**Hand-over note: wooden air cannon cart kit**

I visited a consumer brand that sells science kits to schools and through web shops, and has them made under contract. It wants a small wooden cart on wheels that carries an air cannon: hold a button and a soft ball pops out. It is for pupils of ten and up, with an adult. Price decides the sale: this is a cheap product, 20,000 a year.

What they need:

- Built, it stows in a classroom tray 170 long, 125 wide and 70 mm high, and weighs at most 230 g with its cells.
- The ball weighs no more than 0.5 g and flies at least 1.5 m from a table top.
- The shot comes within a second of pressing the button. No cocking or hand pumping. Letting go stops everything.
- Supply is 6 V from AA cells, which schools stock, at 2.1 W running.
- Air pressure never passes 0.8 bar, even with a stuck ball, and the parts stand that pressure.
- It survives pupils: a 20 N thumb loading the ball, a 20 N push from behind, 30 N on the button, and a 10 N squeeze from each end when it is picked up by its top.
- Teachers want the works in view, and the ball visible before it leaves.
- Use is indoors and dry.
- Their test house will assess it to EN 71-1.

It is sold as a kit. The builders have a small screwdriver, wood glue and a soldering iron. Fine work must be done before it is packed.

The maker is a general contract house for toys and school kits. It has or buys in moulding of plastics and rubber, metal stamping, turning, wood and sheet cutting, printing, sewing, wire work, electronics assembly and packing, with the usual catalogue suppliers for hardware and motors.

The designer's answer:

## What the shot asks for

The ball must be held until pressure has built, then let go at once. A foam ball squeezed behind a narrow ring does this without a valve or latch. I take a 16.8 mm ball in a 15.5 bore (189 mm²) with a 14.8 ring just inside the muzzle. I estimate that the ring lets go at 8.1 N, which is 8.1 / 189 = 43 kPa. More friction could raise that to 57 kPa. The air source must therefore pass 57 kPa and stay under 80.

About 11 ml lies behind the ball. Reaching 43 kPa takes 0.43 × 11 ≈ 5 ml of free air.

## Choosing the air source, barrel and battery place

| Choice | Option | At the brief's limits | Result |
|---|---|---|---|
| Air | Fan, 40 mm wheel, 10,000 rpm | 21 m/s at the tip, 1.2 × 21² ≈ 0.5 kPa | far too weak |
| Air | Motor-driven piston in the same bore | 5 ml / 189 mm² ≈ 26 mm stroke, with gearing and a return | too many parts |
| Air | Diaphragm pump | small strokes, no gearing, limits its own pressure | chosen |
| Barrel | Own moulding | a long clear tube needs its own tool | loses on cost |
| Barrel | 10 ml syringe barrel | clear, graduated, has the ring and a hose tip | chosen |
| Cells | Beside the motor | two stacked on each side stand 29 high and hide the motor, and the cart still needs a tail foot | works out of view |
| Cells | Under the deck | a 58 × 63 × 15.5 holder fits, and its rear wall is the third foot | chosen |

A second axle would add two wheels and a rod. With two 42 mm wheels and the holder as tail, the cart stands nose up by 5°, which also helps the range.

## A pump with one rubber part for three cups

A slanted pin on the motor's shaft nods a three-armed plate by 15° each way. Each arm works a cup at 7.2 mm radius: 2 × 7.2 × sin 15° = 3.7 mm of stroke. The mean area between piston and skirt is 42 mm², so three cups sweep 0.47 ml at most. I expect about 0.35 ml after play and the rubber's give. At 5,500 rpm that is 1.9 l/min, perhaps 1.7 after losses. The same give limits the blocked pressure to an estimated 75 kPa.

Air work at 43 kPa is 101 kPa × 0.35 ml × ln 1.43 = 12.6 mJ a turn, or 2.0 mN·m. Rubber and friction bring it to about 2.9 for a moment. The 370 motor is rated at 2.5 and stalls at 15, so it copes with short shots. The pin bears on a 1.5 mm steel ball, and both run in grease.

Three inlet umbrellas and one common outlet umbrella do the valving. An O-ring seals the pressure chamber.

## Holding pump and barrel on plywood

The deck is 72 × 70 × 2.5, with a 20 × 30 tongue under the barrel.

Two supports grip the barrel. A 20 N thumb acts 18.3 above the deck, so each takes 183 N·mm. Its two 6.5 tabs have 13 × 2.5² / 6 = 13.5 mm³: 13.5 MPa. One support alone would see 27, too near the 30 MPa that I allow for plywood.

Two arched plates straddle the pump. The front one squeezes a foam band round the pump head from 2 to 1.3 mm. The rear one fits over the motor can, which a foam pad lifts into the arch. Three ears on the cup carrier take a push from behind: one sits in a deck slot, two stand 0.2 behind the front plate.

The pump lies low, 1.3 above the deck, and the barrel's axis is 3.4 higher. A short silicone hose makes up the offset.

## Pieces and how they are made

| Pieces | Material | Process | What it asks |
|---|---|---|---|
| Deck, 2 plates, 2 barrel supports, 2 axle brackets, 2 spacers | plywood 2.5 | laser | flat shapes; slots 0.1 over the tabs |
| Crank housing, cup carrier, valve plate, cover | ABS | injection moulding | draft on deep walls; one slide for the intake |
| Crank, wobble plate | acetal | injection moulding | the crank's slanted hole is drilled |
| Diaphragm, 3 inlet valves, outlet valve | silicone | compression moulding | tails to pull them home |
| Wobble pin | 16MnCr5 | headed, case-hardened | knurl where it sits in the plate |
| Axle | C10C steel | headed, knurled, nickel plated | 2 mm rod, knurled at each end to grip the hubs |
| 2 wheels | ABS | injection moulding | hollow, 1.3 wall |
| Ball | foam | moulded | parted at its equator |
| Foam band, motor pad, switch pad | foam | die-cut | flat strips |

At 20,000 a year the laser needs no tools and lets all the wood come in one sheet. The pump's small shapes need moulds.

Bought: motor, syringe barrel, hose, switch and cap, holder, fuse, O-ring, thrust ball, wire and screws. The school supplies the cells.

## One loop of wire

Holder plus, fuse, switch, motor, holder minus. The button carries the motor's current, so letting go stops the pump unless the contact welds. I specify a 0.5 A switch: the motor runs at 0.35 A but draws up to 1.8 A at each start. The resettable fuse holds 0.7 A and trips at 1.45 A, below the stall current. The fuse and the leads to it lie in the 2.5 mm gap that the spacers leave under the deck.

## Building and mending it

The pump is built before packing: housing and crank on the motor, then diaphragm and wobble plate in the carrier, valves, cover, three long screws, band and hose. The supports are pressed on the barrel to a gauge, before their feet bear any load.

The builder screws on the brackets, sticks on the motor pad and lowers pump and barrel together into the deck. The arched plates go over them, glued and screwed from below. Switch, leads, spacers, fuse, holder, axle and wheels follow. The wheels go on by hand, so the force that drives them over the knurl has to be worked out; if it is too much for a pupil, the hub's bore must open. Cells change from below. The glued plates make the pump hard to take out later, which I accept at this price.

## Check against the brief

- **Size:** met, about 155 × 113 × 60 mm in 170 × 125 × 70.
- **Mass:** met by estimate, 205 g of the 230 allowed, with 92 g of cells.
- **Ball mass and range:** to be tested. I expect 0.2 g, 11 m/s and 1.8 m. A 0.5 g ball would fall short, at 1.1 to 1.4 m, so the foam's density must be held.
- **Shot within a second:** to be tested; 5 ml at 28 ml/s is 0.2 s, and somewhat longer as pressure cuts the flow.
- **Stops on release:** not shown for the pump. Its 1.8 A start is 3.6 times the switch's rating, and a welded contact would keep it running: the button needs a contact rated for that start. Pressure already behind a ball stays until it leaks away. A fine bleed hole in the pump cover must empty the barrel; its bore needs a test with the tightest ball, since it delays the shot and could keep the pump from reaching 57 kPa.
- **6 V, 2.1 W:** met at the motor's rating, 6 × 0.35; starts and the moment of the shot draw more.
- **0.8 bar:** to be tested; the estimate of 75 kPa leaves little room. It rests on the rubber's give: the full 0.47 ml would bring 75 × 0.47 / 0.35 = 101, so the pump cover must get a relief valve that opens between 57 and 80. The barrel's wall sees 0.08 × 7.75 / 0.75 = 0.8 MPa, which is slight; the hose's grip on its tips needs a test.
- **Thumb, 20 N:** not met at the barrel supports' loosest cut, otherwise to be tested. At the rear support's slots only 14.6 mm of the tongue's width is left: 20 × 19.55 / 15.2 mm³ = 26 MPa if the glued tabs carry nothing. The barrel's grip needs a push test too, and a stop behind its floor: at the loosest cut the supports press on it with 30 N, so 20 N would take a friction of 0.67, more than plastic on wood gives. The 2 N cart must be held while loading.
- **Push from behind, 20 N:** to be tested. The upper ears pass about 13 N to the front plate, 23 above the deck: some 31 MPa in its tabs before the screws help. The front plate must be 6 mm wider, all in its outer tabs: 15.4 × 2.5² / 6 = 16 mm³, and 13 × 23 / 16 = 19 MPa.
- **Squeeze, 10 N:** to be tested. The front tabs alone would see 10 × 33.8 / 9.8 mm³ = 34.5 MPa, but the plates close on the pump, which props them. The wider tabs would see 21, and the rear plate's 10 × 32.3 / 11.6 = 28, close to the 30 that I allow.
- **Button, 30 N:** the deck meets it, with a spacer edge 1.9 mm from the button's centre. The switch's own stop and the holder's 1 mm floor under the spacer are to be tested. Pressed that hard at the button's centre, 28.5 from the middle, the cart is on the point of tipping, and further out it tips, since the holder's flat foot ends at 27. The button must move to 20 from the middle, where its 13 mm cap ends at 26.5, and 4 forward, since the cap reaches 0.5 past the foot's rear edge and the 5° slope adds 3; the leads beside it move too.
- **Works in view:** met for barrel, ball and drive layout; the pump's inside is hidden. The crank housing must be clear ABS, with its screw bosses tested.
- **Indoors and dry:** met; plywood, wood glue and a plain steel pin in grease suit it.
- **EN 71-1:** open, and the largest risk. The ball fits the 31.7 mm small-parts cylinder, so the test house may want more than a warning. The cylinder binds toys for under-threes and this one is for ten and up, so the test house must rule on the ball before moulds are ordered. If it refuses a warning, the ball must outgrow the cylinder, within 0.5 g, and the wider barrel, its pressure, the range and the price have to be worked out anew. The holder screws' points also stand 2 mm above the deck and need caps or shorter screws.
- **Cost:** not costed. A bought pump should be priced against this one.

Other weak spots: the switch wears first, and the axle bends if someone leans on the wheels with more than about 26 N.

The model that follows has none of these changes yet. I hold its release for the test house's ruling on the ball, and for the bleed hole, relief valve, barrel stop, switch, button, front plate, wheel fit, crank housing and holder screws.

design.py (build123d, millimetres) builds the pieces and their assembly, and ends with product, the parts list, where each made piece names the folder of its shop programs. Its other words: bodies: what moves as one, the first standing still; joins: how the copies of a body hold; joints: a tree, each at 0 in the pose drawn; holds_by: the pair that keeps a setting, or hand, or load; flexible: thin and springy; loops: pins that close a linkage; rolls: how it runs on the floor; cables: drawn only; order: each copy with the way it comes from, and how far; show: about six seconds of the product at work; comes_out: pulls right out; along: threaded on before the wire is fixed; tube: a soft hose that may be pinched shut; bends: pressed aside as the other moves; in_place: wound, tied or threaded where it sits; limbs: a latch, tab or flap that bends as part of its piece; yearly: how many are made in a year; spec: the ratings, loads, sizes and flows of such a product; drives: what moves each axis; tools: tool points with their payload. Part 1 of 2:

FILE: design.py
"""Wooden air cannon cart: a three-cup diaphragm pump blows a foam ball out of a syringe barrel."""
from math import asin, atan2, cos, degrees, hypot, radians, sin, tan

from build123d import *


# Cart sizes run aft (x) from the deck's front shoulder, across (y) from its middle, and up (z) from its top face.
DRAFT = tan(radians(0.6))  # of deep moulded walls
INSIDE_R = 0.4  # of moulded inside corners
LOW = (Align.CENTER, Align.CENTER, Align.MIN)
HIGH = (Align.CENTER, Align.CENTER, Align.MAX)
FOOT = (Align.CENTER, Align.MIN)

# Plywood frame
PLY = 2.5
SLOT_PLAY, TAB_LEAD = 0.1, 0.4  # the uprights' tabs are glued in their slots
NIB_W, NIB_H = 0.8, 0.2  # stubs of the bridges that keep the parts in the kit's sheet; the beam goes round them
DECK_L, DECK_W = 72, 70
TONGUE_L, TONGUE_W, TONGUE_R = 20, 30, 5
FRAME_SCREW_D, FRAME_SCREW_L, FRAME_HOLE = 2, 7, 2.2
SLIT_W, SLIT_H = 1.5, 5.2  # the screws cut their thread into the sides of these slits
FRONT_X, FRONT_W, FRONT_H, FRONT_ARCH, FRONT_SLIT_Y = 25.3, 48, 33.8, 29.8, 19.2
WIRE_HOLE, WIRE_HOLE_Z = 2.5, 11.2
REAR_X, REAR_W, REAR_H, REAR_SLIT_Y = 48, 44.5, 32.3, 17.3
TAB_GAP, ARCH_LEAD = 4.4, 0.9  # each leg has a tab on both sides of its screw; the inner one is bevelled to ride over the foam band
SUPPORT_XS = (-14.7, -7)
SUPPORT_D, SUPPORT_W, SUPPORT_TAB = 25.5, 21, 6.5
# Three flats in each ring spring the barrel's thin wall out of round. Together the rings grip it with about 85 N, and with 30 N at the loosest cut.
BARREL_PLAY, BARREL_PRESS = 0.3, 0.3  # between the flats, and on them
MOTOR_PLAY = 0.2
BRACKET_Y, BRACKET_L, BRACKET_H, BRACKET_R = 32, 13.5, 7.5, 2
BRACKET_SCREW_X, BRACKET_TAB_X, BRACKET_TAB = 7.4, 12, 3

# Axle and wheels
AXLE_X, AXLE_Z, AXLE_D, AXLE_L, AXLE_CHAMFER = 3.5, -5.6, 2, 100, 0.3  # good for 26 N on the two wheels, 13 times the cart's weight
AXLE_HOLE, END_PLAY = 2.5, 0.5
AXLE_KNURL = 8  # rolled on each end, where it grips the hub
WHEEL_Y, WHEEL_D, WHEEL_W, WHEEL_WALL = 39, 42, 17.3, 1.3  # WHEEL_Y: the open rim
RIM_BAND, RIM_D, PAD_H = 5.3, 40, 0.4  # the inner band of the tread, with a low pad at each gap between the lugs
RIB_BAND, RIBS, RIB_DEPTH = 4.3, 100, 0.25  # the finely ribbed middle band
LUGS, LUG_W, LUG_TOP, LUG_CHAMFER, LUG_FLAT = 20, 3.3, 16.4, 1, 2.6
SIDEWALL_Z, SHOULDER_R = 14.2, 4.5
LIP_D, LIP_Z, LIP_R = 30.8, 16.4, 0.8  # the rim's rounded lip round the face disc
EJECTORS, EJECTOR_D, EJECTOR_Z = 6, 3.4, 1  # half-round bosses inside the open rim
FACE_D, SPOKES, SPOKE_W, WINDOW_IN, WINDOW_OUT, WINDOW_R = 28.4, 6, 2.3, 6.2, 12.2, 0.6
DIMPLE_D, DIMPLE_R, HEX_R, HEX_GROOVE, MARK_DEPTH = 1.1, 4.2, 2.5, 0.5, 0.4
HUB_D, HUB_BORE = 4.4, 1.98
WHEEL_PHASE = 26  # a spoke above aft

# Barrel: a stock 10 ml syringe barrel (ISO 7886-1) without its finger flange
BARREL_X, BARREL_Z = -4, 18.3  # middle of the floor, where the scale starts
BARREL_D, BARREL_L, BORE_D, BARREL_WALL, BARREL_CONE = 17, 68, 15.5, 0.9, 1.2
BARREL_DRAW = 0.02  # the outside's taper
CHOKE_D, CHOKE_W, CHOKE_IN = 14.8, 2.4, 2.5  # the syringe's plunger-retaining ring, just inside the muzzle
LUER_D, LUER_L, LUER_TAPER, LUER_BORE = 4, 7.5, 0.06, 2  # male luer cone, ISO 80369-7
TICKS, TICK_PITCH, TICK_W, TICK_DEPTH, LONG_TICK_EVERY = 20, 2.65, 0.3, 0.15, 4  # half a millilitre each
TICK_TOP, TICK_SHORT, TICK_LONG = 6, 0.5, -4.8  # their ends, above the axis
# The ball is closed-cell EVA foam (0.6 MPa, 0.2 g) at its free size; the bore squeezes it by 1.3 and the ring by 2.
# A thumb pushes it flush with the muzzle (12 N at a friction of 0.5), which traps 19 kPa behind it; the bore alone holds 34 kPa.
# The pump drives it up to the ring, which lets go at 43 kPa (8 N): it leaves at about 11 m/s with 13 mJ, and flies nearly 2 m.
BALL_D, BALL_IN, BALL_DEEPEST, BALL_AT_RING = 16.8, 8, 10, 4.5  # its centre behind the muzzle: as loaded, under a fingertip, and as it lets go
HOSE_D, HOSE_BORE = 6, 3.5  # stretched by 14 to 27% on the two tips

# Pump. Its sizes run forward (z) from the motor's face, with y up.
MOTOR_X, PUMP_Z = REAR_X, 14.9
PUMP_D, PUMP_WALL = 27.2, 1.5
HOUSING_H, CARRIER_T, FLANGE_T, VALVE_PLATE_T, COVER_H = 16, 4, 1, 1.6, 3.9
CARRIER_Z = HOUSING_H
FLANGE_Z = CARRIER_Z + CARRIER_T
VALVE_PLATE_Z = FLANGE_Z + FLANGE_T
COVER_Z = VALVE_PLATE_Z + VALVE_PLATE_T
HEAD_Z = COVER_Z + COVER_H
NOZZLE_D, NOZZLE_BORE, NOZZLE_L, NOZZLE_BLEND = 4.3, 2.2, 5.5, 0.8  # both nozzles take tube of 3.5 to 4 bore
INTAKE_Z, INTAKE_TIP = 4.7, 21.4
HEAD_SCREW_R, HEAD_SCREW_ANGLE, HEAD_SCREW_D, HEAD_SCREW_L = 11.5, 50, 1.7, 16
HEAD_HOLE, PILOT_D, PILOT_DEPTH, BOSS_D = 1.9, 1.35, 8, 4
NOTCH_W, NOTCH_DEPTH, COVER_TOP = 3.6, 1.3, 1.4
PEG_D, PEG_R, PEG_ANGLE, PEG_H, PEG_PLAY = 1.6, 11.15, 14.5, 1.2, 0.15  # they nest between wall and bosses
EAR_W, EAR_T, EAR_R, EAR_PLAY = 5, 2.4, 17.2, 0.3  # three ears on the cup carrier: one keys into the deck, two stand behind the front plate
PAD_R, TRANSFER_R, TRANSFER_D = 4, 8.6, 1.5
# Three cups of 60 Shore A sweep 0.35 ml a turn: 1.9 l/min at 5500 rpm before losses, and about 75 kPa against a blocked outlet.
CUP_R, CUP_ANGLE, CUP_D, CUP_WALL, CUP_PLAY = 7.2, HEAD_SCREW_ANGLE + 60, 10.4, 0.6, 0.2
PISTON_D, PISTON_H, CUP_BOSS = 5.4, 3.3, 4.4  # a half-round fold rolls between each piston and its skirt
SEAL_BEAD, SEAL_BEAD_W = 0.35, 0.6
STEM_D, STEM_BEAD, STEM_BEAD_L, STEM_STRETCH = 2.2, 3, 2, 0.25
STEM_TAIL_D, STEM_TAIL_L, EYE_CONE = 1.4, 4, 0.4  # each stem is pulled through its coned eye by a tail, which stays on
WOBBLE_Z, WOBBLE_TILT, WOBBLE_ROOM_D, WOBBLE_ROOM_H = 14.9, 15, 9.2, 1.5  # the plate's middle, and the recess that the carrier has for it
WOBBLE_T, WOBBLE_ARM, WOBBLE_HUB_D, WOBBLE_HUB_L, WOBBLE_CAP = 1.6, 4.6, 4, 2.4, 0.6
PIN_D, PIN_L, PIN_SEAT, PIN_CHAMFER, PIN_PRESS, PIN_PLAY, THRUST_BALL_D = 1.5, 9.5, 3, 0.15, 0.03, 0.1, 1.5
CRANK_D, CRANK_H, CRANK_Z, CRANK_GAP, CRANK_PRESS = 6, 4.2, 2.3, 0.4, 0.05
CRANK_TURN = 180  # from the top of the first cup's stroke
THROW_W, THROW_L, THROW_X = 3.9, 6, 1.5
INLET_R, INLET_VALVE_D, INLET_PORT_Y, OUTLET_R, OUTLET_VALVE_D, PORT_D = 8.5, 6, 1.9, 3.1, 8.2, 1
INLET_SEAT_D, INLET_SINK = 6.6, 0.4  # the sunk seats keep the inlet valves 0.7 clear of the pistons, whose rims the folds draw down
VALVE_STEM, VALVE_HOLE, VALVE_BEAD, VALVE_BEAD_L = 1.6, 1.4, 2, 0.9
VALVE_TAIL_D, VALVE_TAIL_L, VALVE_STUB, VALVE_CONE = 1, 7, 1.2, 0.3  # each valve is pulled through its coned hole by a tail, which is then snipped to a stub
VALVE_RIM, VALVE_CROWN, VALVE_PRELOAD = 0.5, 0.6, 0.2
VALVE_LIFT = 20  # degrees
ORING_BORE, ORING_CORD, CHAMBER_D, CHAMBER_WALL_D = 10, 1, 8.7, 14.4
GROOVE_D, GROOVE_W, GROOVE_DEPTH, GROOVE_LEAD = 10.1, 1.35, 0.75, 0.2  # the O-ring clings to its groove's inner wall: 25% of squeeze, 78% full
BAND_T, BAND_W, BAND_GAP, BAND_GAP_AT = 2, 6, 16, 286  # foam tape round the head; its ends leave a gap of some degrees

# 370 motor
MOTOR_D, MOTOR_L, MOTOR_BOSS_D, MOTOR_BOSS_H = 24.4, 30.8, 6.5, 1.7
MOTOR_SEAM, MOTOR_SEAM_W = 2, 0.3  # the crease where the can is swaged round its end plate
SHAFT_D, SHAFT_L, SHAFT_FLAT = 2, 5.5, 0.5  # the short pump shaft, ordered to 0.1 with its end play taken up, and the flat's distance from the axis
MOTOR_SCREW_R, MOTOR_SCREW_ANGLE, MOTOR_SCREW_D, MOTOR_SCREW_L, MOTOR_THREAD_L = 8.5, 20, 3, 3, 2  # a screw may enter the can by 2 at most; these enter by 1.5
TAG_R, TAG_L = 8, 3.5
MOTOR_PAD_L, MOTOR_PAD_W, MOTOR_PAD_T = 12, 8, 4  # foam, squeezed by a third, holds the can up in the rear plate's arch

# Button
SWITCH_X, SWITCH_Y, SWITCH_W, SWITCH_BODY_H, SWITCH_H, SWITCH_TRAVEL = 66, -28.5, 12, 3.5, 7.3, 0.3
PLUNGER_D, PLUNGER_H, PLUNGER_SQUARE, PLUNGER_WELL = 6.8, 4.3, 3.8, 1.3
SWITCH_METAL, RIVET_PITCH, RIVET_D = 0.3, 8.8, 1.6
SWITCH_NOTCH_W, SWITCH_NOTCH_H = 2.6, 1.5
LEG_PITCH, LEG_L, LEG_Z = 5, 3.5, 0.8
TAPE_T = 1
CAP_D, CAP_H, CAP_SKIRT_D, CAP_SKIRT_H, CAP_WALL, CAP_Z = 11.6, 6.4, 13, 1.8, 1.2, 6.4
CAP_SOCKET_W, CAP_SOCKET_DROP, CAP_PLAY, CAP_PRESS, CAP_RIB_D = 6, 1.6, 0.1, 0.2, 0.6

# Battery holder for four AA cells (IEC LR6)
HOLDER_L, HOLDER_W, HOLDER_H, HOLDER_FLOOR, HOLDER_END, HOLDER_SIDE, HOLDER_SIDE_H = 58, 63, 15.5, 1, 1.5, 1.1, 10.7
HOLDER_X = DECK_L - HOLDER_L / 2
CELL_D, CELL_L, CELL_PITCH, CELL_BAY = 14.3, 50.3, 15.4, 14.6
CELL_YS = [(k - 1.5) * CELL_PITCH for k in range(4)]
CELL_Z = HOLDER_FLOOR + CELL_BAY / 2
STRAP_T, PLUS_STUD = 0.3, 0.5
HOLDER_SCREW_D, HOLDER_SCREW_L, HOLDER_PILOT = 2.3, 8, 1.8  # they cut their thread through spacer and deck
SPACER_X, SPACER_L, SPACER_W = 31, 40, 7  # two plywood strips clear the frame's screw heads and take the button's push to the holder
HOLDER_Z = -2 * PLY
WIRE_D = 1.3
FUSE_X, FUSE_L, FUSE_W, FUSE_T, FUSE_TAB = 65, 10, 5.2, 1.1, 5.5  # a resettable strap under the deck

# The cart rests on its wheels and on the rear wall of the holder.
TAIL = (DECK_L - AXLE_X, AXLE_Z - HOLDER_Z + HOLDER_H)
ELEVATION = degrees(asin(WHEEL_D / 2 / hypot(*TAIL)) - atan2(TAIL[1], TAIL[0]))


def half_section(*points, plane=Plane.XZ):
    """The half section, as (radius, z) corners, of a piece that is round about z."""
    with BuildSketch(plane) as section:
        with BuildLine():
            Polyline(*points, close=True)
        make_face()
    return section.sketch


def at_screws(radius=HEAD_SCREW_R, turn=0):
    return PolarLocations(radius, 3, HEAD_SCREW_ANGLE + turn)


def at_cups(radius=CUP_R):
    return PolarLocations(radius, 3, CUP_ANGLE)


# ---------------------------------------------------------------- plywood

def leg_tabs(width, arch, slit_y):
    """The middles and widths of an arched plate's four tabs."""
    spans = (arch / 2, slit_y - TAB_GAP / 2), (slit_y + TAB_GAP / 2, width / 2)
    return [(side * (a + b) / 2, b - a) for a, b in spans for side in (-1, 1)]


FRONT_SIZES = FRONT_W, FRONT_ARCH, FRONT_SLIT_Y
REAR_SIZES = REAR_W, MOTOR_D + MOTOR_PLAY, REAR_SLIT_Y


def make_deck():
    with BuildPart() as deck:
        with BuildSketch() as plan:
            Rectangle(DECK_L, DECK_W, align=(Align.MIN, Align.CENTER))
            Rectangle(TONGUE_L, TONGUE_W, align=(Align.MAX, Align.CENTER))
            fillet(plan.vertices().group_by(Axis.X)[0], TONGUE_R)
            with Locations((-TONGUE_L, 0)):
                Rectangle(2 * NIB_H, NIB_W)
            for x, sizes in ((FRONT_X, FRONT_SIZES), (REAR_X, REAR_SIZES)):
                for y, tab in leg_tabs(*sizes):
                    with Locations((x + PLY / 2, y)):
                        Rectangle(PLY + SLOT_PLAY, tab + SLOT_PLAY, mode=Mode.SUBTRACT)
            with Locations((MOTOR_X - FLANGE_Z + EAR_T / 2, 0)):
                Rectangle(EAR_T + EAR_PLAY, EAR_W + EAR_PLAY, mode=Mode.SUBTRACT)
            with Locations(*[(x + PLY / 2, side * (SUPPORT_W - SUPPORT_TAB) / 2) for x in SUPPORT_XS for side in (-1, 1)]):
                Rectangle(PLY + SLOT_PLAY, SUPPORT_TAB + SLOT_PLAY, mode=Mode.SUBTRACT)
            with Locations((BRACKET_TAB_X, -BRACKET_Y), (BRACKET_TAB_X, BRACKET_Y)):
                Rectangle(BRACKET_TAB + SLOT_PLAY, PLY + SLOT_PLAY, mode=Mode.SUBTRACT)
            with Locations(*UPRIGHT_SCREWS, *BRACKET_SCREWS):
                Circle(FRAME_HOLE / 2, mode=Mode.SUBTRACT)
            with Locations(*HOLDER_SCREWS):
                Circle(HOLDER_PILOT / 2, mode=Mode.SUBTRACT)
        extrude(amount=PLY)
    return deck.part


def arch_outline(height, width, arch, slit_y):
    """A plate that straddles the pump on two legs."""
    with BuildSketch() as outline:
        Rectangle(width, height, align=FOOT)
        with Locations((0, height)):
            Rectangle(NIB_W, 2 * NIB_H)
        with Locations((0, PUMP_Z)):
            Circle(arch / 2, mode=Mode.SUBTRACT)
        Rectangle(arch, PUMP_Z, align=FOOT, mode=Mode.SUBTRACT)
        with Locations((-slit_y, 0), (slit_y, 0)):
            Rectangle(SLIT_W, SLIT_H, align=FOOT, mode=Mode.SUBTRACT)
        for y, tab in leg_tabs(width, arch, slit_y):
            with Locations((y, -PLY)):
                Rectangle(tab, PLY, align=FOOT)
        tips = outline.vertices().group_by(Axis.Y)[0].sort_by_distance((0, 0))
        chamfer(tips[:2], ARCH_LEAD)
        chamfer(tips[2:], TAB_LEAD)
    return outline.sketch


def make_front_plate():
    with BuildPart() as plate:
        extrude(arch_outline(FRONT_H, *FRONT_SIZES), PLY)
        with Locations((-FRONT_SLIT_Y, WIRE_HOLE_Z, PLY)):
            Hole(WIRE_HOLE / 2)
    return plate.part


def make_rear_plate():
    with BuildPart() as plate:
        extrude(arch_outline(REAR_H, *REAR_SIZES), PLY)
    return plate.part


def make_barrel_support():
    neck = BARREL_Z - ((SUPPORT_D / 2) ** 2 - (SUPPORT_W / 2) ** 2) ** 0.5
    with BuildSketch() as eye:
        Circle((BARREL_D + BARREL_PLAY) / 2)
        RegularPolygon((BARREL_D - BARREL_PRESS) / 2, 3, major_radius=False, rotation=90, mode=Mode.INTERSECT)
    with BuildPart() as support:
        with BuildSketch() as outline:
            Rectangle(SUPPORT_W, BARREL_Z, align=FOOT)
            with Locations((0, neck)):
                Rectangle(SUPPORT_W + 2 * NIB_H, 2 * NIB_W)
            with Locations((0, BARREL_Z)):
                Circle(SUPPORT_D / 2)
                add(eye.sketch, mode=Mode.SUBTRACT)
            with Locations((0, -PLY)), GridLocations(SUPPORT_W - SUPPORT_TAB, 0, 2, 1):
                Rectangle(SUPPORT_TAB, PLY, align=FOOT)
            chamfer(outline.vertices().group_by(Axis.Y)[0], TAB_LEAD)
            Rectangle(SLIT_W, SLIT_H, align=FOOT, mode=Mode.SUBTRACT)
        extrude(amount=PLY)
    return support.part


def make_axle_bracket():
    with BuildPart() as bracket:
        with BuildSketch() as outline:
            Rectangle(BRACKET_L, BRACKET_H, align=(Align.MIN, Align.MAX))
            fillet(outline.vertices().group_by(Axis.Y)[0], BRACKET_R)
            with Locations((BRACKET_TAB_X, 0)):
                Rectangle(BRACKET_TAB, PLY, align=FOOT)
            with Locations((BRACKET_SCREW_X, -SLIT_H)):
                Rectangle(SLIT_W, SLIT_H, align=FOOT, mode=Mode.SUBTRACT)
            with Locations((AXLE_X, AXLE_Z + PLY)):
                Circle(AXLE_HOLE / 2, mode=Mode.SUBTRACT)
        extrude(amount=PLY)
    return bracket.part


def make_spacer():
    with BuildPart() as spacer:
        with Locations((SPACER_X + SPACER_L / 2 - HOLDER_X, 0)):
            Box(SPACER_L, SPACER_W, PLY, align=LOW)
        Hole(HOLDER_PILOT / 2)
    return spacer.part


# ---------------------------------------------------------------- running gear

def make_axle():
    with BuildPart() as axle:
        Cylinder(AXLE_D / 2, AXLE_L)
        chamfer(axle.edges().filter_by(GeomType.CIRCLE), AXLE_CHAMFER)
    return axle.part


def make_wheel():
    """One hollow moulding: z = 0 at the open rim, the spoked face at WHEEL_W."""
    radius, ribs_end = WHEEL_D / 2, RIM_BAND + RIB_BAND
    root, inside, floor = radius - RIB_DEPTH - 0.4, RIM_D / 2 - WHEEL_WALL, SIDEWALL_Z - WHEEL_WALL
    hub_end, axle_end = BRACKET_Y + PLY / 2 + END_PLAY - WHEEL_Y, AXLE_L / 2 - WHEEL_Y
    with BuildPart() as lugs:
        with BuildSketch(Plane.XY.offset(ribs_end)):
            with PolarLocations(FACE_D / 2 - 1, LUGS):
                Rectangle(radius - FACE_D / 2 + 2, LUG_W, align=(Align.MIN, Align.CENTER))
        extrude(amount=LUG_TOP - ribs_end, taper=1)
        crown = radius - RIB_DEPTH
        revolve(half_section((0, ribs_end), (crown, ribs_end), (crown - 0.1, LUG_TOP - LUG_CHAMFER), (crown - LUG_CHAMFER, LUG_TOP),
                             (crown - LUG_CHAMFER - LUG_FLAT, LUG_TOP), (FACE_D / 2, SIDEWALL_Z), (0, SIDEWALL_Z)), mode=Mode.INTERSECT)
    with BuildPart() as pads:
        with BuildSketch(Plane.XY.offset(RIM_BAND)):
            with PolarLocations(RIM_D / 2 - 1, LUGS, 180 / LUGS):
                Rectangle(2, LUG_W, align=(Align.MIN, Align.CENTER))
        extrude(amount=-RIM_BAND, taper=1)
        revolve(half_section((0, 0), (RIM_D / 2 + PAD_H, 0), (RIM_D / 2 + PAD_H + RIM_BAND * DRAFT, RIM_BAND), (0, RIM_BAND)), mode=Mode.INTERSECT)
    with BuildPart() as hollow:
        with BuildSketch(Plane.XZ) as section:
            Polygon((HUB_D / 2, 0), (inside, 0), (inside - 0.4, floor), (WINDOW_IN - WHEEL_WALL, floor), (WINDOW_IN - WHEEL_WALL - 0.1, WHEEL_W - WHEEL_WALL - MARK_DEPTH),
                    (HUB_D / 2 + WHEEL_W * DRAFT, WHEEL_W - WHEEL_WALL - MARK_DEPTH), align=None)
            fillet(section.vertices().sort_by_distance((inside, floor))[0], SHOULDER_R - WHEEL_WALL)
        revolve()
        with Locations((0, 0, EJECTOR_Z)), PolarLocations(inside, EJECTORS, 180 / EJECTORS):
            Cone(EJECTOR_D / 2, EJECTOR_D / 2 + floor * DRAFT, floor, align=LOW, mode=Mode.SUBTRACT)
    with BuildPart() as wheel:
        # carcass and face disc
        with BuildSketch(Plane.XZ) as section:
            Polygon((0, 0), (RIM_D / 2, 0), (RIM_D / 2 + RIM_BAND * DRAFT, RIM_BAND), (root, RIM_BAND), (root - 0.6, SIDEWALL_Z),
                    (LIP_D / 2 + 0.05, SIDEWALL_Z), (LIP_D / 2, LIP_Z), (FACE_D / 2 + 0.05, LIP_Z), (FACE_D / 2, WHEEL_W), (0, WHEEL_W), align=None)
            fillet(section.vertices().sort_by_distance((LIP_D / 2, LIP_Z))[0], LIP_R)
            fillet(section.vertices().sort_by_distance((root, SIDEWALL_Z))[0], SHOULDER_R)
        revolve()
        # tread
        for z, crest in ((RIM_BAND, radius), (ribs_end, radius - RIB_BAND * DRAFT)):
            with BuildSketch(Plane.XY.offset(z)):
                Polygon(*[Vector(crest - k % 2 * RIB_DEPTH, 0).rotate(Axis.Z, k * 180 / RIBS) for k in range(2 * RIBS)], align=None)
        loft(ruled=True)
        add(lugs.part)
        add(pads.part)
        # the hollow, round the hub
        add(hollow.part, mode=Mode.SUBTRACT)
        revolve(half_section((0, hub_end), (HUB_D / 2 + hub_end * DRAFT, hub_end), (HUB_D / 2, 0), (0, 0)))
        revolve(half_section((0, hub_end), (AXLE_D / 2 + 0.15, hub_end), (AXLE_D / 2 + 0.02, axle_end - AXLE_KNURL - 0.3), (HUB_BORE / 2, axle_end - AXLE_KNURL),
                             (HUB_BORE / 2, axle_end), (0, axle_end)), mode=Mode.SUBTRACT)
        # blind windows between the spokes, wheel-bolt dimples and the hexagon of a hub nut
        with BuildSketch(Plane.XY.offset(WHEEL_W)) as windows:
            Circle(WINDOW_OUT)
            RegularPolygon(WINDOW_IN, SPOKES, major_radius=False, mode=Mode.SUBTRACT)
            with PolarLocations(0, SPOKES // 2, angular_range=180):
                Rectangle(FACE_D, SPOKE_W, mode=Mode.SUBTRACT)
            fillet(windows.vertices(), WINDOW_R)
        extrude(amount=SIDEWALL_Z - WHEEL_W, mode=Mode.SUBTRACT)
        with BuildSketch(Plane.XY.offset(WHEEL_W)):
            RegularPolygon(HEX_R, 6)
            RegularPolygon(HEX_R - HEX_GROOVE, 6, mode=Mode.SUBTRACT)
            with PolarLocations(DIMPLE_R, SPOKES, 180 / SPOKES):
                Circle(DIMPLE_D / 2)
        extrude(amount=-MARK_DEPTH, mode=Mode.SUBTRACT)
    return wheel.part


# ---------------------------------------------------------------- barrel

LUER_ROOT = BARREL_WALL + BARREL_CONE  # behind the floor
LUER_END = LUER_ROOT + LUER_L


def make_barrel():
    """z = 0 at the floor, the muzzle at BARREL_L; the scale faces +x."""
    bore, ring = BORE_D / 2, BARREL_L - CHOKE_IN
    with BuildPart() as ticks:
        for k in range(1, TICKS + 1):
            low = TICK_SHORT if k % LONG_TICK_EVERY else TICK_LONG
            with Locations((0, low, k * TICK_PITCH)):
                Box(BARREL_D, TICK_TOP - low, TICK_W, align=(Align.MIN, Align.MIN, Align.CENTER))
        Cylinder(BARREL_D / 2 - TICK_DEPTH, BARREL_L, align=LOW, mode=Mode.SUBTRACT)
    with BuildPart() as barrel:
        with BuildSketch(Plane.YZ) as section:
            with BuildLine():
                Polyline((bore, ring - CHOKE_W / 2), (bore, 0), (LUER_BORE / 2 + 0.1, -BARREL_CONE - 0.2), (LUER_BORE / 2, -LUER_END), (LUER_D / 2, -LUER_END),
                         ((LUER_D + LUER_L * LUER_TAPER) / 2, -LUER_ROOT), (BARREL_D / 2, -BARREL_WALL), (BARREL_D / 2 + BARREL_DRAW, BARREL_L), (bore, BARREL_L), (bore, ring + CHOKE_W / 2))
                ThreePointArc((bore, ring + CHOKE_W / 2), (CHOKE_D / 2, ring), (bore, ring - CHOKE_W / 2))
            make_face()
            fillet(section.vertices().sort_by_distance((BARREL_D / 2, -BARREL_WALL))[0], 0.6)
        revolve()
        fillet(barrel.edges().group_by(Axis.Z)[-1].filter_by(GeomType.CIRCLE), 0.3)
        add(ticks.part, mode=Mode.SUBTRACT)
    return barrel.part


def make_ball():
    with BuildPart() as ball:
        Sphere(BALL_D / 2)
    return ball.part


def make_hose():
    """As fitted: from the pump's face forward along z, and up along y to the barrel's tip."""
    rise, tip = BARREL_Z - PUMP_Z, MOTOR_X - HEAD_Z - BARREL_X - LUER_END
    with BuildPart() as hose:
        with BuildLine(Plane.YZ):
            on_nozzle = Line((0, 0.3), (0, NOZZLE_L))
            rising = TangentArc(on_nozzle @ 1, (rise / 2, (NOZZLE_L + tip) / 2), tangent=(0, 1))
            TangentArc((rise, tip), (rise / 2, (NOZZLE_L + tip) / 2), tangent=(0, -1))
            Line((rise, tip), (rise, tip + LUER_L - 0.5))
        with BuildSketch(Plane.XY.offset(0.3)):
            Circle(HOSE_D / 2)
            Circle(HOSE_BORE / 2, mode=Mode.SUBTRACT)
        sweep()
    return hose.part


# ---------------------------------------------------------------- pump

def make_crank_housing():
    outside, inside = PUMP_D / 2, PUMP_D / 2 - PUMP_WALL
    depth = HOUSING_H - PUMP_WALL
    with BuildPart() as crankcase:
        with Locations((0, 0, PUMP_WALL)):
            Cone(inside - depth * DRAFT, inside, depth, align=LOW)
            with at_screws():
                Cone(BOSS_D / 2 + depth * DRAFT, BOSS_D / 2, depth, align=LOW, mode=Mode.SUBTRACT)
        fillet(crankcase.edges() - crankcase.faces().sort_by(Axis.Z)[-1].edges() - crankcase.edges().filter_by(GeomType.LINE), INSIDE_R)
    with BuildPart() as housing:
        Cone(outside - HOUSING_H * DRAFT, outside, HOUSING_H, align=LOW)
        fillet(housing.edges().sort_by(Axis.Z)[0], 0.8)
        intake = Plane((0, INTAKE_TIP, INTAKE_Z), z_dir=(0, -1, 0))
        reach = INTAKE_TIP - inside + 1
        with Locations(intake):
            Cone(NOZZLE_D / 2, NOZZLE_D / 2 + reach * DRAFT, reach, align=LOW)
        fillet(housing.edges(Select.NEW), NOZZLE_BLEND)
        fillet(housing.faces().sort_by(Axis.Y)[-1].edges(), 0.4)
        with Locations(intake):
            Cone(NOZZLE_BORE / 2, NOZZLE_BORE / 2 - reach * DRAFT, reach, align=LOW, mode=Mode.SUBTRACT)
        add(crankcase.part, mode=Mode.SUBTRACT)
        with Locations((0, 0, HOUSING_H)), at_screws():
            Cone((PILOT_D - PILOT_DEPTH * DRAFT) / 2, (PILOT_D + PILOT_DEPTH * DRAFT) / 2, PILOT_DEPTH, align=HIGH, mode=Mode.SUBTRACT)
        with Locations((0, 0, PUMP_WALL)):
            Hole(MOTOR_BOSS_D / 2 + 0.05, PUMP_WALL)
            with PolarLocations(MOTOR_SCREW_R, 2, MOTOR_SCREW_ANGLE):
                Hole(MOTOR_SCREW_D / 2 + 0.1, PUMP_WALL)
    return housing.part


# The pin's line crosses the shaft's in the middle of the wobble plate. Pin, hole and thrust ball run in grease.
CRANK_PIN = Plane(Pos(0, 0, WOBBLE_Z - CRANK_Z) * Rot(0, -WOBBLE_TILT, 0))
CRANK_FACE = CRANK_PIN.offset(-WOBBLE_HUB_L - CRANK_GAP)
PIN_HOLE = PIN_D + PIN_PLAY
PIN_END = PIN_SEAT - WOBBLE_HUB_L - PIN_L  # behind the plate's middle
# The thrust ball lies in the drill's 118 degree point.
PIN_HOLE_POINT = PIN_HOLE / 2 / tan(radians(59))
PIN_HOLE_DEPTH = PIN_L - PIN_SEAT - CRANK_GAP + THRUST_BALL_D / 2 * (1 + 1 / sin(radians(59))) - PIN_HOLE_POINT


def make_crank_blank():
    """As moulded: a hub with a D-shaped bore, and the throw with its slanted face. The flat carries the torque; the shaft's end and the pin shut it in."""
    with BuildPart() as blank:
        Cone(CRANK_D / 2, CRANK_D / 2 - CRANK_H * DRAFT, CRANK_H, align=LOW)
        with BuildSketch(), Locations((THROW_X, 0)):
            SlotOverall(THROW_L, THROW_W)
        extrude(amount=WOBBLE_Z, taper=degrees(DRAFT))
        split(bisect_by=CRANK_FACE, keep=Keep.BOTTOM)
        with BuildSketch():
            Circle((SHAFT_D - CRANK_PRESS) / 2)
            with Locations((SHAFT_FLAT, 0)):
                Rectangle(SHAFT_D, SHAFT_D, align=(Align.MIN, Align.CENTER), mode=Mode.SUBTRACT)
        extrude(amount=SHAFT_L - CRANK_Z, mode=Mode.SUBTRACT)
        chamfer(blank.faces().sort_by(Axis.Z)[0].inner_wires()[0].edges(), 0.25)
    return blank.part


def make_crank():
    with BuildPart() as crank:
        add(make_crank_blank())
        with Locations(CRANK_FACE):
            CounterSinkHole(PIN_HOLE / 2, PIN_HOLE / 2 + 0.25, PIN_HOLE_DEPTH, 90)
        with Locations(CRANK_FACE.offset(-PIN_HOLE_DEPTH)):
            Cone(0, PIN_HOLE / 2, PIN_HOLE_POINT, align=HIGH, mode=Mode.SUBTRACT)
    return crank.part


def make_wobble_pin():  # knurled where it sits in the plate
    with BuildPart() as pin:
        Cylinder(PIN_D / 2, PIN_L, align=LOW)
        chamfer(pin.edges().filter_by(GeomType.CIRCLE), PIN_CHAMFER)
    return pin.part


def make_wobble_plate():
    with BuildPart() as plate:
        with BuildSketch(Plane.XY.offset(-WOBBLE_T / 2)):
            with PolarLocations(CUP_R / 2, 3):
                SlotCenterToCenter(CUP_R, WOBBLE_ARM)
            Circle(WOBBLE_ARM * 0.7)
        extrude(amount=WOBBLE_T)
        Cylinder(WOBBLE_HUB_D / 2, WOBBLE_HUB_L, align=HIGH)
        with Locations((0, 0, WOBBLE_T / 2)):
            Cone(WOBBLE_HUB_D / 2, WOBBLE_HUB_D / 2 - WOBBLE_CAP, WOBBLE_CAP, align=LOW)
            with PolarLocations(CUP_R, 3):
                CounterSinkHole(STEM_D / 2, STEM_D / 2 + EYE_CONE, WOBBLE_T, 90)
        with Locations(Plane((0, 0, -WOBBLE_HUB_L), z_dir=(0, 0, -1))):
            CounterSinkHole((PIN_D - PIN_PRESS) / 2, PIN_D / 2 + 0.25, PIN_SEAT, 90)
    return plate.part


def make_cup_carrier():
    seat = (CUP_D + CUP_PLAY) / 2
    with BuildPart() as carrier:
        Cone(PUMP_D / 2 - CARRIER_T * DRAFT, PUMP_D / 2, CARRIER_T, align=LOW)
        with BuildSketch(Plane.XY.offset(CARRIER_T)):  # pads that limit the squeeze on the diaphragm
            with at_screws():
                Circle(PAD_R)
            Circle(PUMP_D / 2, mode=Mode.INTERSECT)
        extrude(amount=FLANGE_T)
        for turn in (-PEG_ANGLE, PEG_ANGLE):
            with at_screws(PEG_R, turn):
                Cylinder(PEG_D / 2, PEG_H, align=HIGH)
                with Locations((0, 0, CARRIER_T + FLANGE_T)):
                    Cone(PEG_D / 2, PEG_D / 2 - 0.05, VALVE_PLATE_T + PEG_H, align=LOW)
        ends = carrier.edges().group_by(Axis.Z)
        chamfer(ends[0] + ends[-1], 0.3)
        with BuildSketch(Plane.XY.offset(CARRIER_T)) as ears:
            with PolarLocations(EAR_R, 3, -90):
                Rectangle(EAR_R - PUMP_D / 2 + 0.8, EAR_W, align=(Align.MAX, Align.CENTER))
            chamfer(ears.vertices().sort_by_distance((0, 0))[-6:], 0.8)
        extrude(amount=-EAR_T, taper=1)
        with Locations((0, 0, CARRIER_T)):
            Hole(VALVE_TAIL_D / 2 + 0.3, VALVE_BEAD_L + VALVE_STUB + 0.4 - FLANGE_T)  # for the outlet valve's stub
        with at_cups():
            Cone(seat + CARRIER_T * DRAFT, seat, CARRIER_T, align=LOW, mode=Mode.SUBTRACT)
        Cylinder(WOBBLE_ROOM_D / 2, WOBBLE_ROOM_H, align=LOW, mode=Mode.SUBTRACT)
        for radius, hole in ((HEAD_SCREW_R, HEAD_HOLE), (TRANSFER_R, TRANSFER_D)):
            with at_screws(radius):
                Cone(hole / 2 + 0.05, hole / 2, CARRIER_T + FLANGE_T, align=LOW, mode=Mode.SUBTRACT)
    return carrier.part


def cup_section():
    """Half a cup at mid-stroke, with its sealing bead, skirt, fold, piston and stem; z = 0 under the flange."""
    eye, skirt, land = WOBBLE_Z - FLANGE_Z, CUP_D / 2, (CUP_D + CUP_PLAY) / 2
    top, heel, toe = eye + PISTON_H, eye + WOBBLE_T / 2, eye - WOBBLE_T / 2 + STEM_STRETCH
    fold, radius = (skirt - CUP_WALL + PISTON_D / 2) / 2, (skirt - CUP_WALL - PISTON_D / 2) / 2
    with BuildSketch(Plane.XZ) as section:
        with BuildLine():
            Polyline((skirt - CUP_WALL, top), (skirt - CUP_WALL, FLANGE_T), (land, FLANGE_T), (land + 0.1, FLANGE_T + SEAL_BEAD), (land + SEAL_BEAD_W - 0.1, FLANGE_T + SEAL_BEAD),
                     (land + SEAL_BEAD_W, FLANGE_T), (land + SEAL_BEAD_W, 0), (skirt, 0), (skirt, top))
            ThreePointArc((skirt, top), (fold, top - radius - CUP_WALL), (CUP_BOSS / 2, top - CUP_WALL))
            Polyline((CUP_BOSS / 2, top - CUP_WALL), (STEM_D / 2 + EYE_CONE + 0.1, heel), (STEM_D / 2, heel - EYE_CONE), (STEM_D / 2, toe), (STEM_BEAD / 2, toe - 0.3), (STEM_BEAD / 2, toe - 0.8),
                     (STEM_TAIL_D / 2, toe - STEM_BEAD_L), (STEM_TAIL_D / 2 - 0.1, toe - STEM_BEAD_L - STEM_TAIL_L), (0, toe - STEM_BEAD_L - STEM_TAIL_L), (0, top), (PISTON_D / 2, top))
            ThreePointArc((PISTON_D / 2, top), (fold, top - radius), (skirt - CUP_WALL, top))
        make_face()
    return section.sketch


def make_diaphragm():
    """Three like cups on a trefoil flange; z = 0 under the flange."""
    # Like the other soft pieces it is drawn free, as moulded. Fitted, each stem sits in its eye, and its piston follows the plate by 1.9 and 15 degrees each way
    with BuildPart() as cup:
        revolve(cup_section())
    with BuildPart() as diaphragm:
        with BuildSketch():
            Circle(PUMP_D / 2)
            Circle(VALVE_BEAD / 2 + 0.2, mode=Mode.SUBTRACT)
            with at_screws():
                Circle(PAD_R + 0.1, mode=Mode.SUBTRACT)
            with at_cups():
                Circle(CUP_D / 2, mode=Mode.SUBTRACT)
        extrude(amount=FLANGE_T)
        with at_cups():
            add(cup.part)
    return diaphragm.part


def make_valve_plate():
    with BuildPart() as plate:
        with BuildSketch():
            Circle(PUMP_D / 2)
            with at_screws():
                Circle(HEAD_HOLE / 2, mode=Mode.SUBTRACT)
            with at_screws(TRANSFER_R):
                Circle(TRANSFER_D / 2, mode=Mode.SUBTRACT)
            for turn in (-PEG_ANGLE, PEG_ANGLE):
                with at_screws(PEG_R, turn):
                    Circle((PEG_D + PEG_PLAY) / 2, mode=Mode.SUBTRACT)
            with at_cups(INLET_R), Locations((0, -INLET_PORT_Y), (0, INLET_PORT_Y)):
                Circle(PORT_D / 2, mode=Mode.SUBTRACT)
            with at_cups(OUTLET_R):
                Circle(PORT_D / 2, mode=Mode.SUBTRACT)
        extrude(amount=VALVE_PLATE_T)
        with at_cups(INLET_R):
            Cylinder(INLET_SEAT_D / 2, INLET_SINK, align=LOW, mode=Mode.SUBTRACT)
        with Locations(Pos(0, 0, VALVE_PLATE_T), *[place * Location((0, 0, INLET_SINK), (180, 0, 0)) for place in at_cups(INLET_R).local_locations]):
            CounterSinkHole(VALVE_HOLE / 2, VALVE_HOLE / 2 + VALVE_CONE, VALVE_PLATE_T, 90)
    return plate.part


def umbrella_section(diameter, grip, tail):
    """z = 0 on the seat. The rim is moulded a little below it, so that it lies on the seat with a preload; the stem plugs its hole."""
    stem, bead, rim, nose = VALVE_STEM / 2, VALVE_BEAD / 2, diameter / 2, -grip - VALVE_BEAD_L
    return half_section((0, VALVE_CROWN), (bead, VALVE_CROWN), (rim, VALVE_RIM - VALVE_PRELOAD), (rim, -VALVE_PRELOAD), (bead, 0), (stem, stem - bead), (stem, -grip),
                        (bead, -grip), (bead, -grip - 0.3), (VALVE_TAIL_D / 2, nose), (VALVE_TAIL_D / 2, nose - tail), (0, nose - tail))


def make_inlet_valve(tail=VALVE_STUB):
    with BuildPart() as valve:
        revolve(umbrella_section(INLET_VALVE_D, VALVE_PLATE_T - INLET_SINK, tail))
    return valve.part


def make_outlet_valve(tail=VALVE_STUB):
    with BuildPart() as valve:
        revolve(umbrella_section(OUTLET_VALVE_D, VALVE_PLATE_T, tail))
    return valve.part


def make_pump_cover():
    ceiling, notch_floor = COVER_H - COVER_TOP, COVER_H - NOTCH_DEPTH
    with BuildPart() as ring_chamber:  # feeds the inlet valves
        Cylinder(PUMP_D / 2 - PUMP_WALL, ceiling, align=LOW)
        Cylinder(CHAMBER_WALL_D / 2, ceiling, align=LOW, mode=Mode.SUBTRACT)
        with at_screws():
            Cylinder(BOSS_D / 2, ceiling, align=LOW, mode=Mode.SUBTRACT)
            with Locations((0, 0, notch_floor - 1.2)):
                Cylinder(NOTCH_W / 2 + 1, ceiling, align=LOW, mode=Mode.SUBTRACT)
    with BuildPart() as cover:
        Cone(PUMP_D / 2, PUMP_D / 2 - COVER_H * DRAFT, COVER_H, align=LOW)
        fillet(cover.edges().sort_by(Axis.Z)[-1], 0.6)
        with Locations((0, 0, COVER_H)):
            Cone(NOZZLE_D / 2 + NOZZLE_L * DRAFT, NOZZLE_D / 2, NOZZLE_L, align=LOW)
        chamfer(cover.edges().sort_by(Axis.Z)[-1], 0.3)
        add(ring_chamber.part, mode=Mode.SUBTRACT)
        # pressure chamber and the nozzle's bore, then the O-ring's groove round them
        tip, inner, outer = COVER_H + NOZZLE_L, GROOVE_D / 2, GROOVE_D / 2 + GROOVE_W
        revolve(half_section((0, 0), (CHAMBER_D / 2, 0), (CHAMBER_D / 2, ceiling), (NOZZLE_BORE / 2 + (tip - ceiling) * DRAFT, ceiling), (NOZZLE_BORE / 2, tip), (0, tip)), mode=Mode.SUBTRACT)
        revolve(half_section((inner - GROOVE_LEAD, 0), (outer + GROOVE_LEAD, 0), (outer, GROOVE_LEAD), (outer, GROOVE_DEPTH), (inner, GROOVE_DEPTH), (inner, GROOVE_LEAD)), mode=Mode.SUBTRACT)
        with BuildSketch(Plane.XY.offset(notch_floor)):
            with at_screws(HEAD_SCREW_R + NOTCH_W / 2):
                SlotCenterToCenter(NOTCH_W, NOTCH_W)
        extrude(amount=NOTCH_DEPTH, mode=Mode.SUBTRACT)
        with at_screws():
            Hole(HEAD_HOLE / 2)
    return cover.part


def make_foam_band():
    with BuildPart() as band:
        revolve(half_section((PUMP_D / 2, 0), (PUMP_D / 2 + BAND_T, 0), (PUMP_D / 2 + BAND_T, BAND_W), (PUMP_D / 2, BAND_W)), revolution_arc=360 - BAND_GAP)
    return band.part


def make_motor_pad():
    with BuildPart() as pad:
        with BuildSketch():
            RectangleRounded(MOTOR_PAD_L, MOTOR_PAD_W, 0.5)
        extrude(amount=MOTOR_PAD_T)
    return pad.part


# ---------------------------------------------------------------- button

def make_switch_pad():
    with BuildPart() as pad:
        with BuildSketch():
            RectangleRounded(SWITCH_W, SWITCH_W, 0.5)
        extrude(amount=TAPE_T)
    return pad.part


# ---------------------------------------------------------------- bought parts

def make_motor():
    with BuildPart() as motor:
        Cylinder(MOTOR_D / 2, MOTOR_L, align=HIGH)
        fillet(motor.edges().sort_by(Axis.Z)[-1], 0.9)
        chamfer(motor.edges().sort_by(Axis.Z)[0], 0.3)
        with Locations((0, 0, -MOTOR_L)):
            Cylinder(MOTOR_D / 2 - 0.8, 0.3, align=LOW, mode=Mode.SUBTRACT)  # the end plate lies inside the can's rim
            with PolarLocations(MOTOR_D / 2, 4, 20):
                Box(0.8, 4, 1.5, align=LOW, mode=Mode.SUBTRACT)  # where the rim is staked over it
        with Locations((0, 0, MOTOR_SEAM - MOTOR_L)):
            Torus(MOTOR_D / 2, MOTOR_SEAM_W / 2, mode=Mode.SUBTRACT)
        with Locations((0, 0, 0.3 - MOTOR_L)):
            Cylinder(MOTOR_BOSS_D / 2, 2, align=HIGH)
            with PolarLocations(TAG_R, 2, -MOTOR_SCREW_ANGLE):
                Box(0.4, 2.2, TAG_L + 0.3, align=HIGH)
        Cylinder(MOTOR_BOSS_D / 2, MOTOR_BOSS_H, align=LOW)
        Cylinder(SHAFT_D / 2 + 0.02, 2 * SHAFT_L + 0.2, mode=Mode.SUBTRACT)
        with PolarLocations(MOTOR_SCREW_R, 2):
            Hole(MOTOR_SCREW_D / 2, MOTOR_THREAD_L)
    return motor.part


def make_motor_shaft():
    with BuildPart() as shaft:
        Cylinder(SHAFT_D / 2, 2 * SHAFT_L)
        chamfer(shaft.edges().sort_by(Axis.Z)[-1], 0.2)
        with Locations((SHAFT_FLAT, 0, CRANK_Z - 0.1)):
            Box(SHAFT_D, SHAFT_D, SHAFT_L, align=(Align.MIN, Align.CENTER, Align.MIN), mode=Mode.SUBTRACT)
    return shaft.part


def switch_rivets():
    return GridLocations(RIVET_PITCH, RIVET_PITCH, 2, 2)


def make_switch_body():
    with BuildPart() as body:
        with BuildSketch():
            RectangleRounded(SWITCH_W, SWITCH_W, 0.5)
        extrude(amount=SWITCH_BODY_H)
        with Locations((0, 0, SWITCH_BODY_H)):
            Box(SWITCH_W - 1, SWITCH_W - 1, SWITCH_METAL, align=HIGH, mode=Mode.SUBTRACT)
            Hole(PLUNGER_D / 2 + 0.1, PLUNGER_WELL)
            with GridLocations(0, SWITCH_W, 1, 2):
                Box(SWITCH_NOTCH_W, 2 * SWITCH_METAL, SWITCH_NOTCH_H, align=HIGH, mode=Mode.SUBTRACT)
        with Locations((0, 0, SWITCH_BODY_H - SWITCH_METAL)), switch_rivets():
            Cylinder(RIVET_D / 2, 2 * SWITCH_METAL, align=LOW)
    return body.part


def make_switch_cover():
    with BuildPart() as cover:
        Box(SWITCH_W - 1, SWITCH_W - 1, SWITCH_METAL, align=HIGH)
        Hole(PLUNGER_D / 2 + 0.1)
        with switch_rivets():
            Hole(RIVET_D / 2)
    return cover.part


def make_switch_leg():
    """The two front legs are spread flat for the leads; the rear ones are clipped off."""
    with BuildPart() as leg:
        Box(LEG_L, 1, SWITCH_METAL, align=(Align.MAX, Align.CENTER, Align.CENTER))
    return leg.part


def make_switch_plunger():
    with BuildPart() as plunger:
        with Locations((0, 0, PLUNGER_H)):
            Cylinder(PLUNGER_D / 2, PLUNGER_H - SWITCH_BODY_H + PLUNGER_WELL - SWITCH_TRAVEL, align=HIGH)
            chamfer(plunger.edges().sort_by(Axis.Z)[-1], 0.15)
            Box(PLUNGER_SQUARE, PLUNGER_SQUARE, SWITCH_H - PLUNGER_H, align=LOW)
    return plunger.part


def make_button_cap():
    """z = 0 under the skirt. Four ribs in the socket crush on the switch's square head."""
    radius, ceiling, seat = CAP_D / 2, CAP_H - CAP_WALL, SWITCH_H - CAP_Z
    with BuildPart() as cap:
        with BuildSketch(Plane.XZ) as section:
            Polygon((radius - CAP_WALL + 0.3, 0), (CAP_SKIRT_D / 2, 0), (CAP_SKIRT_D / 2 - 0.05, CAP_SKIRT_H), (radius + 0.1, CAP_SKIRT_H), (radius, CAP_H), (0, CAP_H),
                    (0, ceiling), (radius - CAP_WALL, ceiling), (radius - CAP_WALL + 0.1, CAP_SKIRT_H), align=None)
            fillet(section.vertices().sort_by_distance((radius, CAP_H))[0], 0.7)
            fillet(section.vertices().sort_by_distance((CAP_SKIRT_D / 2, CAP_SKIRT_H))[0], 0.3)
            fillet(section.vertices().sort_by_distance((radius - CAP_WALL, ceiling))[0], INSIDE_R)
        revolve()
        for z in (-CAP_SOCKET_DROP, ceiling):
            with BuildSketch(Plane.XY.offset(z)):
                RectangleRounded(CAP_SOCKET_W + 2 * z * DRAFT, CAP_SOCKET_W + 2 * z * DRAFT, 1)
        loft(ruled=True)
        with Locations((0, 0, -CAP_SOCKET_DROP)):
            Box(PLUNGER_SQUARE + CAP_PLAY, PLUNGER_SQUARE + CAP_PLAY, seat + CAP_SOCKET_DROP, align=LOW, mode=Mode.SUBTRACT)
        chamfer(cap.faces().sort_by(Axis.Z)[0].inner_wires()[0].edges(), 0.2)
        with Locations((0, 0, CAP_RIB_D - CAP_SOCKET_DROP)), PolarLocations((PLUNGER_SQUARE - CAP_PRESS + CAP_RIB_D) / 2, 4):
            Cylinder(CAP_RIB_D / 2, seat + CAP_SOCKET_DROP - CAP_RIB_D, align=LOW)
            Sphere(CAP_RIB_D / 2)
        for z in (seat, ceiling):  # cored out above a ledge that stops on the head
            with BuildSketch(Plane.XY.offset(z)):
                RectangleRounded(PLUNGER_SQUARE - 0.3 - 2 * z * DRAFT, PLUNGER_SQUARE - 0.3 - 2 * z * DRAFT, 0.8)
        loft(ruled=True, mode=Mode.SUBTRACT)
    return cap.part


def make_holder():
    """z = 0 at its back; the leads leave at +x."""
    inner = HOLDER_L - 2 * HOLDER_END
    with BuildPart() as tray:
        Box(HOLDER_L, HOLDER_W, HOLDER_H, align=LOW)
        fillet(tray.edges().filter_by(Axis.X).group_by(Axis.Z)[-1], 4.5)
        with Locations((0, 0, HOLDER_FLOOR)):
            Box(inner, HOLDER_W - 2 * HOLDER_SIDE, HOLDER_H, align=LOW, mode=Mode.SUBTRACT)
        with Locations((0, 0, HOLDER_SIDE_H)):
            Box(inner, HOLDER_W, HOLDER_H, align=LOW, mode=Mode.SUBTRACT)
        with BuildSketch(Plane.YZ):  # cradles, whose lips reach over the cells' middles
            Rectangle(HOLDER_W, HOLDER_SIDE_H, align=FOOT)
            with Locations(*[(y, CELL_Z) for y in CELL_YS]):
                Circle(CELL_BAY / 2, mode=Mode.SUBTRACT)
                Rectangle(CELL_D - 0.7, CELL_D, mode=Mode.SUBTRACT)
        extrude(amount=inner / 2 - 6, both=True)
        with Locations((0, -HOLDER_W / 2, HOLDER_H / 3), (0, HOLDER_W / 2, HOLDER_H / 3)):
            Box(14, 4, HOLDER_H, align=LOW, mode=Mode.SUBTRACT)  # room for a finger
        with Locations((0, CELL_YS[0], HOLDER_FLOOR), (0, CELL_YS[-1], HOLDER_FLOOR)):
            Cylinder(HOLDER_SCREW_D + 0.2, CELL_BAY / 2, align=LOW, mode=Mode.SUBTRACT)
            CounterSinkHole(HOLDER_SCREW_D / 2 + 0.2, HOLDER_SCREW_D, HOLDER_FLOOR, 90)
        with Locations(*[Location((inner / 2, y, CELL_Z), (0, 90, 0)) for y in CELL_YS]):
            Cylinder(1, HOLDER_END, align=LOW, mode=Mode.SUBTRACT)  # for the contacts' eyelets
    return tray.part

def make_holder_contacts():
    """Eyelets, straps and springs that put the four cells in series; the outer two eyelets at +x take the leads."""
    wall = HOLDER_L / 2 - HOLDER_END
    height = 2 * (wall - STRAP_T) - PLUS_STUD - CELL_L  # as fitted, with the wire's half thickness pressed into the cell
    coil = Helix(pitch=height / 3, height=height, radius=4, cone_angle=-degrees(atan2(2.4, height)))
    with BuildPart() as spring:
        with BuildSketch(Plane(coil @ 0, z_dir=coil % 0)):
            Circle(0.28)
        sweep(path=coil, is_frenet=True)
    with BuildPart() as contacts:
        for end, y, width in ((-1, -CELL_PITCH, CELL_PITCH), (1, 0, CELL_PITCH), (-1, CELL_PITCH, CELL_PITCH), (1, CELL_YS[0], 0), (1, CELL_YS[-1], 0)):
            with Locations((end * (wall - STRAP_T / 2), y, CELL_Z)):
                Box(STRAP_T, width + 9, 9)
        for k, y in enumerate(CELL_YS):
            plus = -1 if k % 2 else 1
            with Locations(Location((wall, y, CELL_Z), (0, 90, 0))):
                Cylinder(1, HOLDER_END, align=LOW)
                with Locations((0, 0, HOLDER_END)):
                    Cylinder(1.8, STRAP_T, align=LOW)
            with Locations(Location((plus * (wall - STRAP_T), y, CELL_Z), (0, -90 * plus, 0))):
                Cylinder(2, PLUS_STUD, align=LOW)
            with Locations(Location((-plus * (wall - STRAP_T), y, CELL_Z), (0, 90 * plus, 0))):
                add(spring.part)
    return contacts.part


def make_cell():
    with BuildPart() as cell:
        Cylinder(CELL_D / 2, CELL_L - 1.2, align=LOW)
        chamfer(cell.edges().filter_by(GeomType.CIRCLE), 0.4)
        Cylinder(2.55, CELL_L, align=LOW)
    return cell.part


def make_oring():
    with BuildPart() as ring:
        Torus((ORING_BORE + ORING_CORD) / 2, ORING_CORD / 2)
    return ring.part


def make_fuse():
    with BuildPart() as fuse:
        Box(FUSE_W, FUSE_L, FUSE_T, align=HIGH)
        with Locations((0, 0, -FUSE_T / 2)):
            Box(FUSE_W - 1.2, FUSE_L + 2 * FUSE_TAB, 0.15)
    return fuse.part


def make_thrust_ball():
    with BuildPart() as ball:
        Sphere(THRUST_BALL_D / 2)
    return ball.part


def cross_screw(d, length, head, point):
    """A cross-recessed screw: head is the head's half section from the axis to the shank; point is the length of its taper."""
    top = head[0][1]
    with BuildPart() as screw:
        revolve(half_section(*head, (d / 2, point - length), (max(d / 2 - point, d / 10), -length), (0, -length)))
        for plane in (Plane.XZ, Plane.YZ):
            with BuildSketch(plane):
                Polygon((-0.55 * d, top), (-0.15 * d, top - 0.55 * d), (0.15 * d, top - 0.55 * d), (0.55 * d, top), align=None)
            extrude(amount=0.12 * d, both=True, mode=Mode.SUBTRACT)
    return screw.part


def pan_head(d, across, high):
    return (0, high), (0.34 * across, high), (across / 2, 0.55 * high), (across / 2, 0), (d / 2, 0)


def make_tapping_screw(d, length):
    return cross_screw(d, length, pan_head(d, 1.9 * d, 0.83 * d), 0.8 * d)


def make_motor_screw():
    return cross_screw(MOTOR_SCREW_D, MOTOR_SCREW_L, pan_head(MOTOR_SCREW_D, 5.6, 2.4), 0.35)


def make_holder_screw():
    d = HOLDER_SCREW_D
    return cross_screw(d, HOLDER_SCREW_L, ((0, 0), (d, 0), (d / 2, -d / 2)), 1.2 * d)


# ---------------------------------------------------------------- places

UPRIGHT_SCREWS = [*[(x + PLY / 2, 0) for x in SUPPORT_XS], *[(x + PLY / 2, side * y) for x, y in ((FRONT_X, FRONT_SLIT_Y), (REAR_X, REAR_SLIT_Y)) for side in (-1, 1)]]
BRACKET_SCREWS = [(BRACKET_SCREW_X, side * BRACKET_Y) for side in (-1, 1)]
HOLDER_SCREWS = [(HOLDER_X, CELL_YS[0]), (HOLDER_X, CELL_YS[-1])]

FLIP = Rot(180, 0, 0)
CART = Pos(0, 0, WHEEL_D / 2) * Rot(0, ELEVATION, 0) * Pos(-AXLE_X, 0, -AXLE_Z)
ACROSS = Plane.YZ.location  # a plate that stands across the deck
FORWARD = Plane((0, 0, 0), x_dir=(0, -1, 0), z_dir=(-1, 0, 0)).location
PUMP = CART * Pos(MOTOR_X, 0, PUMP_Z) * FORWARD
CUPS = PUMP * Rot(0, 0, CUP_ANGLE)
ROTOR = CUPS * Rot(0, 0, CRANK_TURN)
WOBBLE = ROTOR * Pos(0, 0, CRANK_Z) * CRANK_PIN.location * Rot(0, 0, -CRANK_TURN)
INLET_VALVES = [PUMP * Pos(0, 0, VALVE_PLATE_Z + INLET_SINK) * place * FLIP * Rot(0, 0, 90) for place in at_cups(INLET_R)]
OUTLET_VALVE = CUPS * Pos(0, 0, COVER_Z)
BARREL = CART * Pos(BARREL_X, 0, BARREL_Z) * FORWARD
AXLE = CART * Pos(AXLE_X, 0, AXLE_Z) * Rot(90, 0, WHEEL_PHASE)
SWITCH = CART * Pos(SWITCH_X, SWITCH_Y, TAPE_T)
HOLDER = CART * Pos(HOLDER_X, 0, HOLDER_Z) * FLIP
CELL_TIP = HOLDER_L / 2 - HOLDER_END - STRAP_T - PLUS_STUD
CELLS = [HOLDER * Pos(plus * (CELL_TIP - CELL_L), y, CELL_Z) * Rot(0, 90 * plus, 0) for plus, y in zip((1, -1, 1, -1), CELL_YS)]


def spot(frame, x=0, y=0, z=0):
    return [round(v, 4) for v in (frame * Pos(x, y, z)).position]


def way(frame, x=0, y=0, z=0):
    return [round(v, 6) for v in ((frame * Pos(x, y, z)).position - frame.position).normalized()]


UP, DOWN, AHEAD, ASTERN = way(CART, z=1), way(CART, z=-1), way(CART, x=-1), way(CART, x=1)


def lead(finish, *points):
    """A lead through points of the cart."""
    path = [Vector(p) for p in points]
    heads = [path[min(k + 1, len(path) - 1)] - path[max(k - 1, 0)] for k in range(len(path))]
    return {"d": WIRE_D, "finish": finish, "through": [["frame", spot(CART, *p), way(CART, *h)] for p, h in zip(path, heads)]}


def cup_piston(k):
    """A cup's piston and stem, which the wobble plate's arm swings about the plate's middle."""
    arm, eye, half = CUPS * Rot(0, 0, 120 * k), Pos(at_cups().locations[k].position) * Pos(0, 0, WOBBLE_Z - FLANGE_Z), CUP_BOSS / 2 + 0.3
    nod = degrees(asin(sin(radians(WOBBLE_TILT)) * cos(radians(120 * k - CRANK_TURN))))
    return {"name": f"cup {k + 1}", "of": "Diaphragm-1", "box": [spot(eye, -half, -half, -WOBBLE_T - STEM_BEAD_L - STEM_TAIL_L), spot(eye, half, half, PISTON_H - 1.7)],
            "at": spot(WOBBLE), "axis": way(arm, y=1), "range": [round(nod - WOBBLE_TILT - 0.5, 1), round(nod + WOBBLE_TILT + 0.5, 1)]}


def valve_lip(name, copy, place, diameter):
    """The side of an umbrella that the air lifts off its port."""
    root = VALVE_BEAD / 2 + 0.1
    return {"name": name, "of": copy, "box": [[root, -diameter, -0.3], [diameter, diameter, VALVE_CROWN]], "at": spot(place, root, 0, VALVE_RIM / 2), "axis": way(place, y=-1), "range": [0, VALVE_LIFT]}


if __name__ == "__main__":
    support, bracket, wheel, inlet_valve = make_barrel_support(), make_axle_bracket(), make_wheel(), make_inlet_valve()
    frame_screw, head_screw = make_tapping_screw(FRAME_SCREW_D, FRAME_SCREW_L), make_tapping_screw(HEAD_SCREW_D, HEAD_SCREW_L)
    motor_screw, holder_screw, spacer, cell = make_motor_screw(), make_holder_screw(), make_spacer(), make_cell()
    assembly = Compound(children=[
        CART * Pos(0, 0, -PLY) * make_deck(),  # Deck-1
